We supply general-purpose lathes to repair and training shops, where one machine holds bar in the morning and rings in the afternoon.
We need a hand-tightened, self-centring three-jaw lathe chuck of the 200 mm size.

1. Volume: 5,000 a year.
2. Mounting: it fits our 200 mm adapter plate, which has a 165 mm spigot needing a recess 5 mm deep. Three M10 screws on a 180 mm circle come through the plate from behind.
3. Key: our standard 12 mm square chuck key. Clockwise closes. The turner must find a place for the key within a quarter turn of the spindle.
4. Work: grip bar from 5 to 75 mm, and hold rings from inside in bores of 75 to 180 mm. Bar of 55 mm must pass right through.
5. Speed of use: no more than 25 turns of the key between 5 and 75 mm bar.
6. Grip: at least 6 kN on each jaw with 50 N m on the key. The grip must stay when the key is taken out.
7. Abuse: 160 N m on the key must not damage anything.
8. Accuracy: run-out of gripped bar within 0.06 mm over the whole range.
9. Spindle speed: up to 2,000 r/min.
10. Size and mass: no more than 125 mm from the adapter's outer face to the front of the jaws, and under 17 kg, as one person fits it.
11. Surroundings: chips and coolant. Chips must be kept off the drive. It must take oil from the front while on the spindle, and only the jaws may stand proud of the front face.
12. Cost: 120 US dollars to make, at the volume above.
13. Maker: a general machine shop. It has no gear-generating machine, and its round grinder can't reach inside a deep ring.

## Design

**What moves the jaws**

Going from 5 to 75 mm bar moves each jaw 35 mm. Three jaws must move together, and must stay put when the key comes out. A sliding wedge would do both, but with friction of 0.1 on its two faces it holds by itself only up to a slope of about 0.2. Then 35 mm of jaw travel needs 35 / 0.2 = 175 mm of wedge travel, and I have 125 mm in all. So I take a flat spiral on a ring, the scroll, with teeth under the jaws.

I choose a 9 mm pitch and three turns, starting at radius 50 mm. The lead angle is atan(9 / 2π·50) = 1.6° at the start and less further out. Friction of 0.1 holds up to 5.7°, so the grip stays.

Can the turner drive the scroll directly, with a bar in its rim? At a middle radius of 65 mm, the torque per newton on three jaws is 3 × (9/2π + 0.1 × 65) = 23.8 N mm. So 50 N m gives 2.1 kN a jaw, a third of what is asked. I need gearing, and the key should enter through the rim, so bevel teeth go on the back of the scroll.

With 12 teeth on the pinion and 63 on the scroll, the ratio is 5.25. Then 50 N m makes 262 N m on the scroll, or 11 kN a jaw from spiral friction alone. After friction in the guideways, thrust faces and mesh I estimate about 7 kN. A ratio of 4 would drop that to 5.3 kN; a ratio of 7 would need 35 / 9 × 7 = 27 key turns. At 5.25 it is 20.4.

One pinion could be half a spindle turn away from the turner. Two opposite ones would just do, but if one sits midway between two slots, the other falls under a slot, where I want a mounting screw. Three, midway between the slots, leave at most 60° to turn and keep the chuck balanced.

**Packing it into 125 mm**

The jaws stand 34 mm proud and the body is 75 mm long, so the total is 109 mm. From the front come the jaw guides, the scroll down to 38.5 mm, the pinions on axes at 47 mm, and a rear cover ending 1 mm short of the adapter's spigot.

Mass rules out filling the space behind the scroll. A solid steel ring 200 × 75 mm with a 65 mm bore weighs 16.5 kg, and the jaws add about 1 kg in front of the face. So the body has a ring-shaped pocket open to the rear, and the cover is a plate with a collar instead of a plug. The 65 mm bore leaves 5 mm round a 55 mm bar.

**Body: the ribs decide the steel**

Grip tips each jaw. Ribs on the slot walls, 8 mm thick with a 12 mm gap between them, run in grooves in the jaw's sides. At 160 N m on the key, my sizing load, a well-oiled chuck could reach about 22 kN a jaw. Halfway up the nose that force acts 36 mm from the spiral's push, so the moment is about 800 N m. With the jaw wide open, 57 mm of it is still guided. I work out about 170 MPa in the rib roots, and about 250 MPa if the grip is at the nose's tip. That is the whole tensile strength of a common grey iron. A cast-iron body would be cheaper, but I take a drop-forged ring in C45, which yields at about 300 MPa and whose ribs can be induction hardened and ground.

The scroll turns on the hub inside the pocket. The shop's round grinder can't reach there, so the hub is fine-turned to 91.96 mm and stays soft. Each scroll's 92 mm bore is ground to suit its body, for 0.04 mm of play.

**Jaws: one tooth shape for every turn of the spiral**

The spiral's flanks range from about 48 to 79 mm in radius. A tooth cut to match one turn would bear on its edges at the others. So the outer, convex flank has a 47 mm radius and the inner, concave one 80 mm: tighter than the first turn and flatter than the last. Each jaw has eight teeth, and three bear over the working range. From one jaw to the next the teeth shift by 3 mm, so dots mark which jaw goes in which slot.

At 160 N m I estimate 27 kN on a jaw's teeth. That is 9 kN a tooth, acting 2.8 mm from a root about 4.2 mm thick and 22 mm wide: 9,000 × 2.8 / 65 = about 390 MPa. Case-hardened 16MnCr5, whose core yields at about 600 MPa, carries that if the three teeth share evenly, and resists wear.

Bolted-on top jaws would allow soft jaws, but mass costs grip. At 2,000 r/min and full opening, each 100 g takes about 0.35 kN. I keep one-piece jaws of about 0.52 kg, which lose 1.8 kN. Three levels, 12 mm apart, have curved risers for rings. The gripping lands are ground last, in each assembled chuck.

**Pinions and scroll without a gear generator**

At 160 N m, the mesh carries 160 / 0.0131 = 12.2 kN at the middle of the teeth. I use straight teeth of module 2.5, milled gap by gap with a ball cutter. Backlash is 0.4 mm, since they aren't ground after hardening. The worst contact pressure is an estimated 2,800 MPa, to be proved by test, so both gears are case-hardened 16MnCr5. A tougher 45 HRC pinion would dent.

The pinion is turned from bar, and has a 36 mm journal in the rim and a 16 mm pilot in the hub. The teeth are 35.7 mm across at the large end, so they pass through the journal's bore. The scroll is a drop-forged ring. Its spiral is milled and, after hardening, ground on both flanks.

The mesh pushes the pinion outward. A retaining screw from behind puts its plain tip in a groove in the journal. The body holds the tip on both sides of the pinion, so it is a beam on two supports, not a cantilever. The screw is cold-headed, which suits 15,000 a year. Its head sits 0.5 mm below the rear face, with the adapter over it.

**Cover and bought parts**

The cover carries little, because the mesh pushes the scroll forward. The cost aim settles it as a grey iron casting, not another steel forging. Three standard M6 × 16 screws hold it. A bought 10 × 12 mm ball oiler is pressed flush into the face, and a drilled way leads from it to the scroll.

**Assembly**

Slide the jaws into their marked slots at equal radius. Lower the scroll onto the hub from behind until the spiral drops between the teeth. Push in the pinions, fit their retaining screws, then the cover and its screws. Press in the oiler. Then close the jaws to 60 mm on a holed plate with three lugs, which bear on the noses' bevels and leave the lands free. A ring on the risers would load the spiral's other flanks. At 60 mm the wheel still enters the 65 mm bore, so grind the lands to their full depth with a toolpost grinder on a lathe, wash out the grit with the jaws off, and check run-out on a test bar.

**Check against the brief**

- Volume: the forged, cast and headed blanks suit 5,000 a year. But each chuck has 63 + 3 × 12 = 99 tooth gaps to mill, besides its fitting and grinding, so the machine hours must still be worked out.
- Mounting: met, with a 165 × 5 mm recess and three M10 threads, 18 mm deep, on 180 mm.
- Key: met. The socket is 12.2 mm square, clockwise closes, and the nearest one is at most 60° away.
- Work: met. Bar from 3.5 to 86 mm, ring bores from 65 to 200 mm, and a 65 mm through bore.
- Key turns: met, 20.4.
- Grip: about 7 kN estimated, to be tested. It holds with the key out, by the lead angle.
- 160 N m: not shown yet. The ribs and jaw teeth are sized for it, but the notch at the ribs' sharp roots and the bending of the pinions' teeth and the spiral must be worked out, and the whole tested.
- Run-out: missed. With the jaws ground singly, hub play, spiral flanks and gripping lands would add up to about 0.08 mm. The shop's round grinder can't reach the lands in the assembled chuck, so the shop buys a toolpost grinder for a lathe and grinds them there in each chuck with the jaws loaded, at some extra cost. That takes out the lands' share. But the scroll can still settle up to 0.04 mm from where it lay for grinding, which alone gives 2 × 0.04 = 0.08 mm, and the spiral's errors change with the opening. So the hub play must come down well below 0.03 mm. Then, before release, run-out must be measured from 5 to 75 mm bar, with the key in each pinion.
- 2,000 r/min: to be tested, with balance. About 5 kN of a 7 kN grip remains at full opening.
- Length: met, 109 mm. Mass: met, about 14 kg.
- Chips: missed in part. The cover closes the rear, and in front the jaws cover the openings to the scroll, apart from small corners at the nose when wide open. But under the jaws' feet the slots stay open to the bore and the rim, up to 5.5 mm high, and nothing seals them. The jaws' teeth pass there, so before release the buyer must choose between yielding wipers, whose life and cost are still to be worked out, and regular cleaning with the jaws out, as is usual with scroll chucks. The model has no wipers.
- Oiling from the front, flush: met.
- Cost: not costed, so 120 dollars isn't shown. Blanks, machining, hardening and the work on each assembled chuck must be priced before release. The cast cover, soft hub, identical pinions and one-piece jaws serve it.
- Maker: the gears are milled and the hub is turned, as the shop's machines require. But the spiral's flanks need a wheel that enters a 9 − 4.35 = 4.65 mm gap, and the machine for that is still to be settled.

Other trade-offs: fitting each scroll to its hub takes time, and a spare scroll won't simply drop in. Spare jaws must be ground in their chuck. Nothing stops the jaws outward; they wind off the spiral, which is how they are changed. At 86 mm opening their tails stand 28 mm outside the rim, so the turner must watch the swing. Watching isn't enough: before release, the lathe needs a chuck guard, interlocked with the spindle, that clears this swing of 200 + 2 × 28 = 256 mm and the widest ring to be turned. It is part of the lathe and not in the model; its mounting and switch have still to be worked out on the buyer's headstock. As fewer teeth hold the jaws further out, a warning label for the guard, not in the model yet, must come in the chuck's box: the jaws' middle risers mustn't pass the rim. A narrow strip at the foot of each riser stays unground, and a ring with a sharp edge may sit on it. To cure that, the relief must also be cut down into the pad, which isn't drawn yet.

design.py (build123d, millimetres) builds the pieces and their assembly, and ends with product, the parts list, where each made piece names the folder of its shop programs. Its other words: bodies: what moves as one, the first standing still; joins: how the copies of a body hold; joints: a tree, each at 0 in the pose drawn; stops: copies that meet at the end of a range; couples: gears, screws, belts and cables; order: each copy with the way it comes from, and how far; show: about six seconds of the product at work; stands: false if it is held, hung or bolted down; mounted: what a wall, door or bench holds; comes_out: pulls right out; part_of: the larger machine; yearly: how many are made in a year; spec: the ratings, loads, sizes and flows of such a product.

FILE: design.py
"""Three-jaw self-centring scroll chuck, 200 mm, plain back.

Body, scroll and cover are built on the chuck's axis (z), with the face at z = 0 and slot 1 along +x.
Sizes that end in _Z are heights on that axis.
"""
from math import acos, atan, atan2, cos, degrees, hypot, pi, radians, sin, sqrt, tan

from build123d import *


# The key, the second jaw set, the adapter plate and its screws are accessories
JAWS = 3
MIDWAY = 180 / JAWS  # from a slot to the next pinion
EDGE = 0.5  # broken edges
LEAD_IN = 1  # chamfers that start the close fits
DOT_D, DOT_PITCH, SLOT_DOTS_R, JAW_DOTS_X = 2, 4, 91, 81  # one, two or three dots match each jaw to its slot

# Body
BODY_D, BORE_D, RIM_CHAMFER, BORE_CHAMFER = 200, 65, 1.5, 2.5
REAR_Z = -75
RECESS_D, RECESS_DEPTH = 165, 5  # plain back to GB/T 4346, for the adapter plate
MOUNT_PCD, MOUNT_D, MOUNT_DRILL, MOUNT_THREAD, MOUNT_DEPTH = 180, 10, 8.5, 18, 23  # its three M10
POCKET_D, POCKET_Z = 161, -17.5
OIL_RING_D, OIL_RING_Z = 133, -17  # the floor is sunk round the hub; the scroll bears outside this, opposite the pinions
HUB_D, HUB_PLAY, HUB_Z = 92, 0.04, -59
# The hub is fine-turned and stays soft, as the shop's round grinder can't work inside the rim; the scroll's bore is ground to suit it
RIB_TOP_Z, RIB_BOTTOM_Z, RIB_GAP, RIB_PLAY = -2, -10, 12, 0.03
SLOT_W, SLOT_Z = 22.4, -22  # depth

# Press-in ball oiler 10 x 12 to JB/T 7940.4
OILER_R, OILER_D, OILER_MOUTH, OILER_EDGE = 49, 10, 4, 0.25
OILER_H, OILER_TIGHT, OILER_LIP, OILER_ROOM_D, OILER_ROOM_H, OILER_BALL, OIL_WAY_D = 12, 0.05, 0.5, 5.6, 8, 5, 4
BALL_Z = -OILER_LIP - sqrt(OILER_BALL**2 - OILER_MOUTH**2) / 2

# Jaws: x runs outward from the gripping land
JAW_W, JAW_TOP_Z, FOOT_Z, JAW_CHAMFER = 22, 34, -16.5, 1.5
LAND_W, NOSE_ANGLE = 6, 120
BEVEL_X = (JAW_W - LAND_W) / 2 / tan(radians(NOSE_ANGLE / 2))
WEB_W = RIB_GAP - RIB_PLAY
GROOVE_TOP_Z, GROOVE_BOTTOM_Z = RIB_TOP_Z + RIB_PLAY / 2, RIB_BOTTOM_Z - RIB_PLAY / 2
STEP_CENTRE = -4  # all arcs of the steps are struck from here
STEP_H, RISER_R, PAD_R, PAD_H = 12, (32.5, 61, 89), (49, 76.5), 0.5
RELIEF_H, RELIEF_DEPTH = 2, 0.8  # under each riser
RUN_OUT_R, RUN_OUT_GAP = 2, 2.5  # the treads' chamfers run out just before the risers
SERRATIONS, SERRATION_Z, SERRATION_PITCH, SERRATION_W, SERRATION_DEPTH = 7, 27, 6.5, 1.5, 0.8
JAW_TEETH, FIRST_TOOTH, TOOTH_W, TOOTH_H = 8, 5.5, 4.4, 4.5  # three teeth of each jaw bear over the rated range
ROOT_R = 0.5  # at the roots of the teeth and of the spiral
CONVEX_R, CONCAVE_R = 47, 80  # tooth flanks: tighter than the spiral's first turn, flatter than its last
TIPS_Z = FOOT_Z - TOOTH_H

# Scroll
SCROLL_D, SCROLL_BACK_Z, SCROLL_BOSS_D, RUN_OUT_Z, END_PLAY = 160, -38.5, 104, -32, 0.1
PITCH, TURNS, SPIRAL_R, SPIRAL_W, SPIRAL_H = 9, 3, 50, 4.35, 4.5
SPIRAL_ARC = 30  # degrees in each arc of the spiral
CONTACT_Y = PITCH * SPIRAL_ARC / 720 / tan(radians(SPIRAL_ARC / 2))  # the spiral is square to a jaw this far off the jaw's middle

# Straight bevel gears with stub teeth; lengths along a pinion count from the chuck's axis
MODULE, PINION_TEETH, SCROLL_TEETH, PRESSURE_ANGLE = 2.5, 12, 63, radians(20)
ADDENDUM, SHIFT, BACKLASH = 0.8, 0.3, 0.4
CONE_DISTANCE = MODULE / 2 * hypot(PINION_TEETH, SCROLL_TEETH)
PINION_GEAR, SCROLL_GEAR = (PINION_TEETH, SCROLL_TEETH, SHIFT), (SCROLL_TEETH, PINION_TEETH, -SHIFT)
PINION_Z, TOE, HEEL = -47, 59, 79
JOURNAL_D, JOURNAL_FROM, PINION_END, NECK_D = 36, 82, 98, 24
PILOT_D, PILOT_END, PILOT_SEAT, PILOT_FILLET, PINION_PLAY = 16, 36, 35, 1.5, 0.05
SOCKET, SOCKET_DEPTH, SOCKET_CORNER = 12.2, 15, 0.6  # takes the standard 12 mm square chuck key
SOCKET_DRILL, SOCKET_DRILL_DEPTH, SOCKET_MOUTH = 12.5, 17, 14
GROOVE_AT, GROOVE_W, GROOVE_D = 90, 5, 28  # for the retaining screw

# Retaining and cover screws, all M6; on the lathe they lie shut in behind the adapter plate
SCREW_D, TAP_DRILL, CLEAR_D, HEAD_D, COUNTERBORE_D = 6, 5, 6.6, 10, 11
RETAINER_Y = JOURNAL_D / 2 - 1  # the tip bears on the flat wall of the pinion's groove, and in the body on both sides of it
RETAINER_Z, RETAINER_RELIEF, RETAINER_TAP, RETAINER_DRILL = -69.5, 2, 10.5, 12
TIP_D, TIP_DRILL, TIP_HOLE = 4.6, 4.7, 35  # the close hole backs the tip against the pinion's thrust
RETAINER_HEAD, RETAINER_PLAIN, RETAINER_THREAD, RETAINER_L, RETAINER_KEY, HEX_DEPTH = 5, 1, 8.5, 33, 4, 3
COVER_PCD, COVER_SEAT_Z, COVER_SCREW_L, COVER_KEY, COVER_THREAD, COVER_HOLE = 80, -62.5, 16, 5, 15, 19

# Cover
COVER_D, COVER_Z, COVER_FRONT_Z, COLLAR_BORE = 160.5, -69, -56, 92.2
COLLAR_Z = SCROLL_BACK_Z - END_PLAY / 2
BAY_W, BAY_AT, BAY_Z, NOTCH_W = 34, 71, -65.5, 20  # room for pinions and pilots

SLOT_ANGLE, NOSE_R, OPEN_R = 72, 14.5, 43
SHUT_R = LAND_W / 2 / tan(radians(MIDWAY))
WIND_OFF_R = 60  # past this the spiral's end lets go of jaw 3, then of 2 and 1, and they pull out
RATIO = SCROLL_TEETH / PINION_TEETH
SCROLL_ANGLE = (SPIRAL_R - NOSE_R - FIRST_TOOTH - PITCH / 2) / PITCH * 360 % 360

UP, DOWN = (Align.CENTER, Align.CENTER, Align.MIN), (Align.CENTER, Align.CENTER, Align.MAX)
FROM_REAR = Rot(180, 0, 0)


def spiral(angle, offset=0):
    """A point of the spiral rib's middle line, or so far outside it."""
    return Vector(SPIRAL_R + offset + PITCH * angle / 360, CONTACT_Y).rotate(Axis.Z, angle)


def spiral_radius(angle, offset=0):
    """The radius of the arc of the spiral that begins at this angle."""
    return SPIRAL_R + offset + PITCH * (angle + SPIRAL_ARC / 2) / 360


def tooth_x(number, tooth):
    """The middle of a tooth of jaw 1, 2 or 3: each jaw's teeth lie a third of a pitch further out."""
    return FIRST_TOOTH + PITCH * (tooth + (number - 1) / JAWS)


def tread_z(step):
    return JAW_TOP_Z - STEP_H * step


def riser_x(step, y):
    return STEP_CENTRE + sqrt(RISER_R[step] ** 2 - y**2)


def tip_slope(teeth, mate, shift):
    """Radius over length of the cone that a bevel gear's tips lie on."""
    return tan(atan2(teeth, mate) + atan((ADDENDUM + shift) * MODULE / CONE_DISTANCE))


def gap_outline(teeth, mate, shift):
    """Involute flanks and round root of one tooth gap, on the back cone; y rises from the pitch circle."""
    pitch_r = MODULE * teeth / 2 / cos(atan2(teeth, mate))
    base_r = pitch_r * cos(PRESSURE_ANGLE)
    half_gap = MODULE * (pi / 4 - shift * tan(PRESSURE_ANGLE)) + BACKLASH / 4
    base_angle = half_gap / pitch_r - tan(PRESSURE_ANGLE) + PRESSURE_ANGLE
    low = tan(acos(min(1, base_r / (pitch_r - (ADDENDUM - shift) * MODULE))))
    high = tan(acos(base_r / (pitch_r + (ADDENDUM + shift) * MODULE + EDGE)))
    rolls = [low + (high - low) * i / 5 for i in range(6)]
    points = [Vector(-base_r * t, base_r).rotate(Axis.Z, -degrees(base_angle + t)) - (0, pitch_r) for t in rolls]
    slopes = [Vector(0, 1).rotate(Axis.Z, -degrees(base_angle + t)) for t in (low, high)]
    with BuildLine() as outline:
        flank = Spline(*points, tangents=slopes)
        mirror(flank, Plane.YZ)
        TangentArc(points[0], (-points[0].X, points[0].Y), tangent=-slopes[0])
    return outline.wire()


def back_cone(teeth, mate, size=1):
    """The plane of a gap's outline, for a gear on the z axis with its apex at the origin."""
    ray = Vector(teeth, 0, mate).normalized()
    return Plane(ray * CONE_DISTANCE * size, x_dir=(0, -1, 0), z_dir=ray)


def tooth_gap(teeth, mate, shift):
    """One gap, tapering toward the apex, from before the toe to past the heel."""
    outline = gap_outline(teeth, mate, shift)
    with BuildPart() as gap:
        for size in ((TOE - 1) / CONE_DISTANCE, (HEEL + 3.5) / CONE_DISTANCE):
            with BuildSketch(back_cone(teeth, mate, size)):
                with BuildLine():
                    add(outline)
                    Polyline(outline @ 0, (0, 2 * MODULE), outline @ 1)
                make_face()
                scale(by=size, about=(0, 0, 0))
        loft(ruled=True)
    return gap.part


def drilled(diameter, depth, thread_d=0, thread_depth=0):
    """A blind hole down from z = 0 that ends in a 140 degree point; a thread is plain, at its major diameter."""
    with BuildPart() as hole:
        with BuildSketch(Plane.XZ):
            point = depth + diameter / 2 * tan(radians(20))
            Polygon((0, 0), (0, -point), (diameter / 2, -depth), (diameter / 2, 0), align=None)
            if thread_d:
                Rectangle(thread_d / 2, thread_depth, align=(Align.MIN, Align.MAX))
        revolve()
    return hole.part


def countersink(diameter):
    """Sinks a 90 degree cone at each of the present locations."""
    Cone(0, diameter / 2, diameter / 2, align=DOWN, mode=Mode.SUBTRACT)


def make_body():
    """Medium-carbon steel, so that the guideways can be hardened."""
    mount_hole = drilled(MOUNT_DRILL, MOUNT_DEPTH, MOUNT_D, MOUNT_THREAD)
    cover_hole = drilled(TAP_DRILL, COVER_HOLE, SCREW_D, COVER_THREAD)
    retainer_hole = drilled(TAP_DRILL, RETAINER_DRILL, SCREW_D, RETAINER_TAP) + drilled(TIP_DRILL, TIP_HOLE)
    rim, bore, hub, recess = BODY_D / 2, BORE_D / 2, (HUB_D - HUB_PLAY) / 2, RECESS_D / 2
    with BuildPart() as body:
        with BuildSketch(Plane.XZ):
            Polygon((bore, -BORE_CHAMFER), (bore, HUB_Z), (hub - LEAD_IN, HUB_Z), (hub, HUB_Z + LEAD_IN),
                    (hub, OIL_RING_Z), (OIL_RING_D / 2, OIL_RING_Z), (OIL_RING_D / 2, POCKET_Z),
                    (POCKET_D / 2, POCKET_Z), (POCKET_D / 2, REAR_Z + RECESS_DEPTH), (recess, REAR_Z + RECESS_DEPTH),
                    (recess, REAR_Z + EDGE), (recess + EDGE, REAR_Z), (rim - RIM_CHAMFER, REAR_Z),
                    (rim, REAR_Z + RIM_CHAMFER), (rim, -RIM_CHAMFER), (rim - RIM_CHAMFER, 0), (bore + BORE_CHAMFER, 0),
                    align=None)
        revolve()
        # jaw slots, with a guide rib on each wall and dots in the floor
        for number, slot in enumerate(PolarLocations(0, JAWS).locations, 1):
            with BuildSketch(Plane(slot * Plane.YZ.location)) as section:
                Rectangle(SLOT_W, -SLOT_Z, align=(Align.CENTER, Align.MAX))
                with Locations((0, RIB_TOP_Z)), GridLocations(SLOT_W, 0, 2, 1):
                    Rectangle(SLOT_W - RIB_GAP, RIB_TOP_Z - RIB_BOTTOM_Z, align=(Align.CENTER, Align.MAX), mode=Mode.SUBTRACT)
                chamfer(section.vertices().filter_by_position(Axis.X, -RIB_GAP / 2 - EDGE, RIB_GAP / 2 + EDGE), EDGE)
            extrude(amount=rim, mode=Mode.SUBTRACT)
            with Locations(slot * Pos(SLOT_DOTS_R, 0, SLOT_Z)), GridLocations(DOT_PITCH, 0, number, 1):
                countersink(DOT_D)
        # pinion seats and their retaining screws
        with PolarLocations(0, JAWS, MIDWAY):
            with Locations(Pos(rim, 0, PINION_Z) * Rot(0, 90, 0)):
                Cylinder(JOURNAL_D / 2, rim - TOE, align=DOWN, mode=Mode.SUBTRACT)
                Cylinder(PILOT_D / 2, rim - PILOT_SEAT, align=DOWN, mode=Mode.SUBTRACT)
            with Locations(Pos(GROOVE_AT, RETAINER_Y, RETAINER_Z) * FROM_REAR):
                Cylinder(COUNTERBORE_D / 2, RETAINER_Z - REAR_Z, align=UP, mode=Mode.SUBTRACT)
                Cylinder(CLEAR_D / 2, RETAINER_RELIEF, align=DOWN, mode=Mode.SUBTRACT)
                add(retainer_hole, mode=Mode.SUBTRACT)
        # mounting and cover threads
        with PolarLocations(0, JAWS):
            with Locations(Pos(MOUNT_PCD / 2, 0, REAR_Z) * FROM_REAR):
                add(mount_hole, mode=Mode.SUBTRACT)
                countersink(MOUNT_D + 2 * EDGE)
            with Locations(Pos(COVER_PCD / 2, 0, HUB_Z) * FROM_REAR):
                add(cover_hole, mode=Mode.SUBTRACT)
        # oiler seat, whose floor stops the oiler flush, and the way from it to the scroll
        with Locations((-OILER_R, 0, 0)):
            Cylinder(OILER_D / 2, OILER_H, align=DOWN, mode=Mode.SUBTRACT)
            countersink(OILER_D + 2 * OILER_EDGE)
            Cylinder(OIL_WAY_D / 2, -SLOT_Z, align=DOWN, mode=Mode.SUBTRACT)
    return body.part


def make_scroll():
    gap = tooth_gap(*SCROLL_GEAR)
    slope, rim, bore = tip_slope(*SCROLL_GEAR), SCROLL_D / 2, HUB_D / 2
    front = POCKET_Z - END_PLAY / 2
    floor = front - SPIRAL_H
    with BuildPart() as scroll:
        with BuildSketch(Plane.XZ) as section:
            Polygon((bore + EDGE, floor), (bore, floor - EDGE), (bore, SCROLL_BACK_Z + EDGE), (bore + EDGE, SCROLL_BACK_Z),
                    (SCROLL_BOSS_D / 2, SCROLL_BACK_Z), (SCROLL_BOSS_D / 2, RUN_OUT_Z), (TOE, RUN_OUT_Z),
                    (TOE, PINION_Z + TOE / slope), (rim, PINION_Z + rim / slope), (rim, floor), align=None)
            fillet(section.vertices().filter_by_position(Axis.Y, RUN_OUT_Z - EDGE, RUN_OUT_Z + EDGE), ROOT_R)
        revolve()
        # spiral rib in front, with round ends and roots
        with BuildSketch(Plane.XY.offset(floor)):
            with BuildLine():
                half = SPIRAL_W / 2
                for side in (-half, half):
                    for angle in range(0, 360 * TURNS, SPIRAL_ARC):
                        RadiusArc(spiral(angle, side), spiral(angle + SPIRAL_ARC, side), -spiral_radius(angle, side))
                SagittaArc(spiral(0, half), spiral(0, -half), half)
                SagittaArc(spiral(360 * TURNS, -half), spiral(360 * TURNS, half), half)
            make_face()
        extrude(amount=SPIRAL_H, dir=(0, 0, 1))
        fillet(scroll.edges(Select.LAST).group_by(Axis.Z)[0], ROOT_R)
        # bevel teeth behind
        with Locations((0, 0, PINION_Z)), PolarLocations(0, SCROLL_TEETH):
            add(gap, mode=Mode.SUBTRACT)
    return scroll.part


def make_pinion():
    """On its own axis, z, with the apex of the teeth at the origin."""
    gap = tooth_gap(*PINION_GEAR)
    pilot_hole = drilled(SOCKET_DRILL, SOCKET_DRILL_DEPTH)
    slope, pilot, journal = tip_slope(*PINION_GEAR), (PILOT_D - PINION_PLAY) / 2, (JOURNAL_D - PINION_PLAY) / 2
    with BuildPart() as pinion:
        with BuildSketch(Plane.XZ) as section:
            Polygon((0, PILOT_END), (pilot - EDGE, PILOT_END), (pilot, PILOT_END + EDGE), (pilot, TOE), (TOE * slope, TOE),
                    (HEEL * slope, HEEL), (journal - LEAD_IN, JOURNAL_FROM), (journal, JOURNAL_FROM + LEAD_IN),
                    (journal, PINION_END - EDGE), (journal - EDGE, PINION_END), (0, PINION_END), align=None)
            fillet(section.vertices().sort_by_distance((pilot, TOE, 0))[0], PILOT_FILLET)
            # round-bottomed neck and retaining groove
            for diameter, middle, width in ((NECK_D, (HEEL + JOURNAL_FROM) / 2, JOURNAL_FROM - HEEL), (GROOVE_D, GROOVE_AT, GROOVE_W)):
                with Locations((diameter / 2 + journal, middle)):
                    SlotOverall(2 * journal, width, mode=Mode.SUBTRACT)
        revolve()
        with PolarLocations(0, PINION_TEETH):
            add(gap, mode=Mode.SUBTRACT)
        # key socket, broached into a drilled hole with chip room under it
        with Locations((0, 0, PINION_END)):
            add(pilot_hole, mode=Mode.SUBTRACT)
            countersink(SOCKET_MOUTH)
        with BuildSketch(Plane.XY.offset(PINION_END)):
            RectangleRounded(SOCKET, SOCKET, SOCKET_CORNER)
        extrude(amount=-SOCKET_DEPTH, mode=Mode.SUBTRACT)
    return pinion.part


def make_jaw(number):
    half, length = JAW_W / 2, RISER_R[-1]
    steps = Plane.XZ.shift_origin((STEP_CENTRE, 0, 0))
    with BuildPart() as jaw:
        with Locations((length / 2, 0, FOOT_Z)):
            Box(length, JAW_W, JAW_TOP_Z - FOOT_Z, align=UP)
        # teeth with round roots, and the dots behind them
        with BuildSketch(Plane.XY.offset(FOOT_Z)):
            with Locations([(tooth_x(number, i), 0) for i in range(JAW_TEETH)]):
                add(tooth_plan())
        extrude(amount=-TOOTH_H)
        fillet(jaw.edges().filter_by(GeomType.CIRCLE).group_by(Axis.Z)[-1], ROOT_R)
        with Locations(Pos(JAW_DOTS_X, 0, FOOT_Z) * FROM_REAR), GridLocations(0, DOT_PITCH, 1, number):
            countersink(DOT_D)
        # nose
        with BuildSketch():
            Polygon((0, -LAND_W / 2), (BEVEL_X, -half), (length, -half), (length, half), (BEVEL_X, half), (0, LAND_W / 2),
                    align=None)
        extrude(amount=JAW_TOP_Z, both=True, mode=Mode.INTERSECT)
        chamfer(jaw.edges().group_by(Axis.Z)[-1], JAW_CHAMFER)
        # curved steps: riser, relief, raised pad, chamfered edge
        with BuildSketch(steps):
            section, top = [(0, TIPS_Z), (0, JAW_TOP_Z)], JAW_TOP_Z
            for step, riser in enumerate(RISER_R):
                edge = tread_z(step) - JAW_CHAMFER
                section += [(riser - (top - edge), top), (riser, edge)]
                if step < len(PAD_R):
                    pad = tread_z(step + 1)
                    top = pad - PAD_H
                    section += [(riser, pad + RELIEF_H), (riser - RELIEF_DEPTH, pad + RELIEF_H), (riser - RELIEF_DEPTH, pad),
                                (PAD_R[step], pad), (PAD_R[step] + PAD_H, top)]
            Polygon(*section, (length, TIPS_Z), align=None)
        revolve(axis=Axis(steps.origin, (0, 0, 1)), mode=Mode.INTERSECT)
        # chamfers along the treads
        for step in range(1, len(RISER_R)):
            with BuildSketch(Plane.XY.offset(tread_z(step))):
                with Locations((riser_x(step - 1, half) + RUN_OUT_GAP + length / 2, 0)):
                    with GridLocations(0, JAW_W + 2 * (RUN_OUT_R - JAW_CHAMFER), 1, 2):
                        SlotCenterToCenter(length, 2 * RUN_OUT_R)
            extrude(amount=-JAW_CHAMFER - 0.1, taper=45, mode=Mode.SUBTRACT)
        # guide grooves
        with Locations((0, 0, GROOVE_TOP_Z)), GridLocations(0, JAW_W, 1, 2):
            Box(2 * length, JAW_W - WEB_W, GROOVE_TOP_Z - GROOVE_BOTTOM_Z, align=DOWN, mode=Mode.SUBTRACT)
        # serrations across the land
        with Locations([(0, 0, SERRATION_Z - SERRATION_PITCH * i) for i in range(SERRATIONS)]):
            Box(2 * SERRATION_DEPTH, JAW_W, SERRATION_W, mode=Mode.SUBTRACT)
    return jaw.part


def tooth_plan():
    """One jaw tooth, seen along the chuck's axis."""
    with BuildSketch() as tooth:
        Rectangle(2 * PITCH, JAW_W)
        with Locations((TOOTH_W / 2 - CONVEX_R, CONTACT_Y)):
            Circle(CONVEX_R, mode=Mode.INTERSECT)
        with Locations((-TOOTH_W / 2 - CONCAVE_R, CONTACT_Y)):
            Circle(CONCAVE_R, mode=Mode.SUBTRACT)
    return tooth.sketch

def make_cover():
    rim, bore, collar = COVER_D / 2, BORE_D / 2, SCROLL_BOSS_D / 2
    with BuildPart() as cover:
        with BuildSketch(Plane.XZ):
            Polygon((bore, HUB_Z), (bore, COVER_Z + EDGE), (bore + EDGE, COVER_Z), (rim - EDGE, COVER_Z), (rim, COVER_Z + EDGE),
                    (rim, COVER_FRONT_Z - EDGE), (rim - EDGE, COVER_FRONT_Z), (collar, COVER_FRONT_Z), (collar, COLLAR_Z),
                    (COLLAR_BORE / 2 + EDGE, COLLAR_Z), (COLLAR_BORE / 2, COLLAR_Z - EDGE), (COLLAR_BORE / 2, HUB_Z), align=None)
        revolve()
        # a bay for each pinion, and a notch for its pilot
        with BuildSketch(Plane.XY.offset(BAY_Z)):
            with PolarLocations(BAY_AT + rim / 2, JAWS, MIDWAY):
                SlotCenterToCenter(rim, BAY_W)
        extrude(amount=-BAY_Z, mode=Mode.SUBTRACT)
        with Locations((0, 0, COVER_FRONT_Z)), PolarLocations(collar, JAWS, MIDWAY):
            Box(BAY_W, NOTCH_W, COLLAR_Z - COVER_FRONT_Z, align=UP, mode=Mode.SUBTRACT)
        with Locations(Pos(0, 0, COVER_Z) * FROM_REAR), PolarLocations(COVER_PCD / 2, JAWS):
            CounterBoreHole(CLEAR_D / 2, COUNTERBORE_D / 2, COVER_SEAT_Z - COVER_Z)
    return cover.part


def make_retaining_screw():
    """M6 with a long plain tip; the origin is under the head."""
    head, shank, tip = HEAD_D / 2, SCREW_D / 2, TIP_D / 2
    with BuildPart() as screw:
        with BuildSketch(Plane.XZ):
            Polygon((0, -RETAINER_L), (tip - EDGE, -RETAINER_L), (tip, EDGE - RETAINER_L), (tip, -RETAINER_THREAD - EDGE),
                    (shank, -RETAINER_THREAD), (shank, 0), (head, 0), (head, RETAINER_HEAD - EDGE),
                    (head - EDGE, RETAINER_HEAD), (0, RETAINER_HEAD), align=None)
        revolve()
        with BuildSketch(Plane.XY.offset(RETAINER_HEAD)):
            RegularPolygon(RETAINER_KEY / 2, 6, major_radius=False)
        extrude(amount=-HEX_DEPTH, mode=Mode.SUBTRACT)
    return screw.part

def make_cover_screw():
    """ISO 4762 M6."""
    with BuildPart() as screw:
        Cylinder(HEAD_D / 2, SCREW_D, align=UP)
        Cylinder(SCREW_D / 2, COVER_SCREW_L, align=DOWN)
        chamfer(screw.edges().group_by(Axis.Z)[0] + screw.edges().group_by(Axis.Z)[-1], EDGE)
        with BuildSketch(Plane.XY.offset(SCREW_D)):
            RegularPolygon(COVER_KEY / 2, 6, major_radius=False)
        extrude(amount=-HEX_DEPTH, mode=Mode.SUBTRACT)
    return screw.part


def make_oiler():
    """The brass shell."""
    # the spring under the ball is left undrawn
    with BuildPart() as oiler:
        Cylinder((OILER_D + OILER_TIGHT) / 2, OILER_H, align=DOWN)
        chamfer(oiler.edges().group_by(Axis.Z)[-1], OILER_EDGE)
        chamfer(oiler.edges().group_by(Axis.Z)[0], LEAD_IN)
        Hole(OILER_MOUTH / 2)
        with Locations((0, 0, -OILER_LIP)):
            Cylinder(OILER_ROOM_D / 2, OILER_ROOM_H, align=DOWN, mode=Mode.SUBTRACT)
    return oiler.part


def make_oiler_ball():
    with BuildPart() as ball:
        Sphere(OILER_BALL / 2)
    return ball.part


CHUCK = Pos(0, 0, BODY_D / 2) * Rot(90, 0, 0) * Rot(0, 0, SLOT_ANGLE)
SLOTS = [CHUCK * Rot(0, 0, 2 * MIDWAY * i) for i in range(JAWS)]
SEATS = [slot * Rot(0, 0, MIDWAY) for slot in SLOTS]
APEX = Pos(0, 0, PINION_Z)
BALL = CHUCK * Pos(-OILER_R, 0, BALL_Z)

if __name__ == "__main__":
    pinion, retaining_screw, cover_screw = make_pinion(), make_retaining_screw(), make_cover_screw()
    assembly = Compound(children=[
        CHUCK * make_body(),  # Body-1
        CHUCK * Rot(0, 0, SCROLL_ANGLE) * make_scroll(),  # Scroll-1
        SLOTS[0] * Pos(NOSE_R, 0, 0) * make_jaw(1),  # Jaw 1-1
        SLOTS[1] * Pos(NOSE_R, 0, 0) * make_jaw(2),  # Jaw 2-1
        SLOTS[2] * Pos(NOSE_R, 0, 0) * make_jaw(3),  # Jaw 3-1
        *[seat * APEX * Rot(0, 90, 0) * Rot(0, 0, -SCROLL_ANGLE * RATIO) * pinion for seat in SEATS],  # Pinion
        *[seat * Pos(GROOVE_AT, RETAINER_Y, RETAINER_Z) * FROM_REAR * retaining_screw for seat in SEATS],  # Retaining screw
        CHUCK * make_cover(),  # Cover-1
        *[slot * Pos(COVER_PCD / 2, 0, COVER_SEAT_Z) * FROM_REAR * cover_screw for slot in SLOTS],  # Cover screw
        CHUCK * Pos(-OILER_R, 0, 0) * make_oiler(),  # Oiler-1
        BALL * make_oiler_ball(),  # Oiler ball-1
    ])


def outward(place):
    return list(Plane(place).x_dir)


def key_turn(nose_r):
    """Degrees on the key, clockwise, that bring the noses to this radius."""
    return (NOSE_R - nose_r) / PITCH * 360 * RATIO


FRONT, REAR = [0, -1, 0], [0, 1, 0]
CENTRE = list((CHUCK * APEX).position)
NUMBERS = range(1, JAWS + 1)
KEY_TORQUE, GRIP = 160, 13500  # ratings: N m on the key at the most, and N on each jaw
OILER = "press-in ball oiler 10 x 12, JB/T 7940.4"
STEEL = "case-hardening steel 16MnCr5"

product = {
    "name": "Three-jaw self-centring lathe chuck, 200 mm",
    "yearly": 5000,
    "pieces": {
        "Body": {"folder": "body", "material": "steel C45", "finish": "steel", "threads": [
            {"male": False, "d": SCREW_D, "pitch": 1, "from": list((hole * Pos(0, 0, RETAINER_RELIEF)).position),
             "to": list((hole * Pos(0, 0, RETAINER_TAP)).position)}
            for hole in [Rot(0, 0, MIDWAY * (2 * i + 1)) * Pos(GROOVE_AT, RETAINER_Y, RETAINER_Z) for i in range(JAWS)]]},
        "Scroll": {"folder": "scroll", "material": STEEL, "finish": "steel"},
        **{f"Jaw {n}": {"folder": f"jaw_{n}", "material": STEEL, "finish": "steel"} for n in NUMBERS},
        "Pinion": {"folder": "pinion", "material": STEEL, "finish": "steel"},
        "Retaining screw": {"folder": "retaining_screw", "material": "bolt steel 23MnB4", "finish": "blackened steel", "threads": [
            {"male": True, "d": SCREW_D, "pitch": 1, "from": [0, 0, -RETAINER_PLAIN], "to": [0, 0, -RETAINER_THREAD]}]},
        "Cover": {"folder": "cover", "material": "cast iron", "finish": "cast iron"},
        "Cover screw": {"bought": f"ISO4762 M6x{COVER_SCREW_L}", "finish": "blackened steel"},
        "Oiler": {"bought": OILER, "material": "brass", "finish": "brass", "grams": 6},
        "Oiler ball": {"bought": OILER, "material": "steel", "finish": "chrome", "grams": 0.5},
    },
    "bodies": {
        "body": ["Body-1"],
        "scroll": ["Scroll-1"],
        **{f"pinion {n}": [f"Pinion-{n}"] for n in NUMBERS},
        **{f"jaw {n}": [f"Jaw {n}-1"] for n in NUMBERS},
        "oiler ball": ["Oiler ball-1"],
    },
    "joins": [["Oiler-1", "Body-1", "press"]],
    "joints": [
        # any of the three pinions takes the key, and it turns on outward without a stop until all jaws are off
        {"name": "key", "type": "hinge", "on": "body", "moves": "pinion 1", "at": CENTRE,
         "axis": [-v for v in outward(SEATS[0])], "range": [key_turn(WIND_OFF_R), key_turn(SHUT_R)]},
        {"name": "scroll", "type": "hinge", "on": "body", "moves": "scroll", "at": CENTRE, "axis": FRONT},
        *[{"name": f"idler {n}", "type": "hinge", "on": "body", "moves": f"pinion {n}", "at": CENTRE,
           "axis": [-v for v in outward(SEATS[n - 1])]} for n in (2, 3)],
        *[{"name": f"jaw {n}", "type": "slide", "on": "body", "moves": f"jaw {n}", "at": list(CHUCK.position),
           "axis": outward(SLOTS[n - 1]), "range": [SHUT_R - NOSE_R, WIND_OFF_R - NOSE_R], "comes_out": True} for n in NUMBERS],
        {"name": "oiler", "type": "slide", "on": "body", "moves": "oiler ball", "at": list(BALL.position), "axis": REAR, "range": [0, 3]},
    ],
    "couples": [
        {"follows": "scroll", "drive": "key", "ratio": 1 / RATIO, "between": ["Scroll-1", "Pinion-1"]},
        *[{"follows": f"idler {n}", "drive": "scroll", "ratio": RATIO, "between": [f"Pinion-{n}", "Scroll-1"]} for n in (2, 3)],
        *[{"follows": f"jaw {n}", "drive": "scroll", "ratio": -PITCH / 360, "between": [f"Jaw {n}-1", "Scroll-1"]} for n in NUMBERS],
    ],
    "stops": [{"joint": "key", "at": key_turn(SHUT_R), "between": ["Jaw 1-1", "Jaw 2-1"]}],
    "order": [
        {"put": ["Body-1"]},
        *[{"put": [f"Jaw {n}-1"], "from": outward(SLOTS[n - 1]), "travel": 90} for n in NUMBERS],
        {"put": ["Scroll-1"], "from": REAR, "travel": 65},
        *[{"put": [f"Pinion-{n}"], "from": outward(SEATS[n - 1]), "travel": 70} for n in NUMBERS],
        {"put": [f"Retaining screw-{n}" for n in NUMBERS], "from": REAR, "travel": 40},
        {"put": ["Cover-1"], "from": REAR, "travel": 40},
        {"put": [f"Cover screw-{n}" for n in NUMBERS], "from": REAR, "travel": 35},
        {"put": ["Oiler-1", "Oiler ball-1"], "from": FRONT, "travel": 40},
    ],
    "show": [
        {"move": {"key": key_turn(OPEN_R)}, "seconds": 2},
        {"move": {"key": key_turn(SHUT_R)}, "seconds": 3},
        {"move": {"key": 0}, "seconds": 1},
    ],
    "stands": False,
    "mounted": ["Body-1"],
    "part_of": "lathe",
    "spec": {
        "size": [BODY_D, JAW_TOP_Z - REAR_Z, BODY_D],
        "grams": 15000,
        "mates": [["Body-1", f"PCD {MOUNT_PCD}"], ["Body-1", f"M{MOUNT_D}"]],
        "work": [{"drive": "key", "by": "arm", "out": "jaw 1", "travel": OPEN_R - SHUT_R, "newtons": GRIP}],
        "loads": [{"joint": "key", "newton_metres": KEY_TORQUE},
                  *[{"on": f"Jaw {n}-1", "newtons": GRIP, "way": outward(slot), "at": list((slot * Pos(NOSE_R, 0, JAW_TOP_Z / 2)).position)}
                    for n, slot in zip(NUMBERS, SLOTS)]],
    },
}
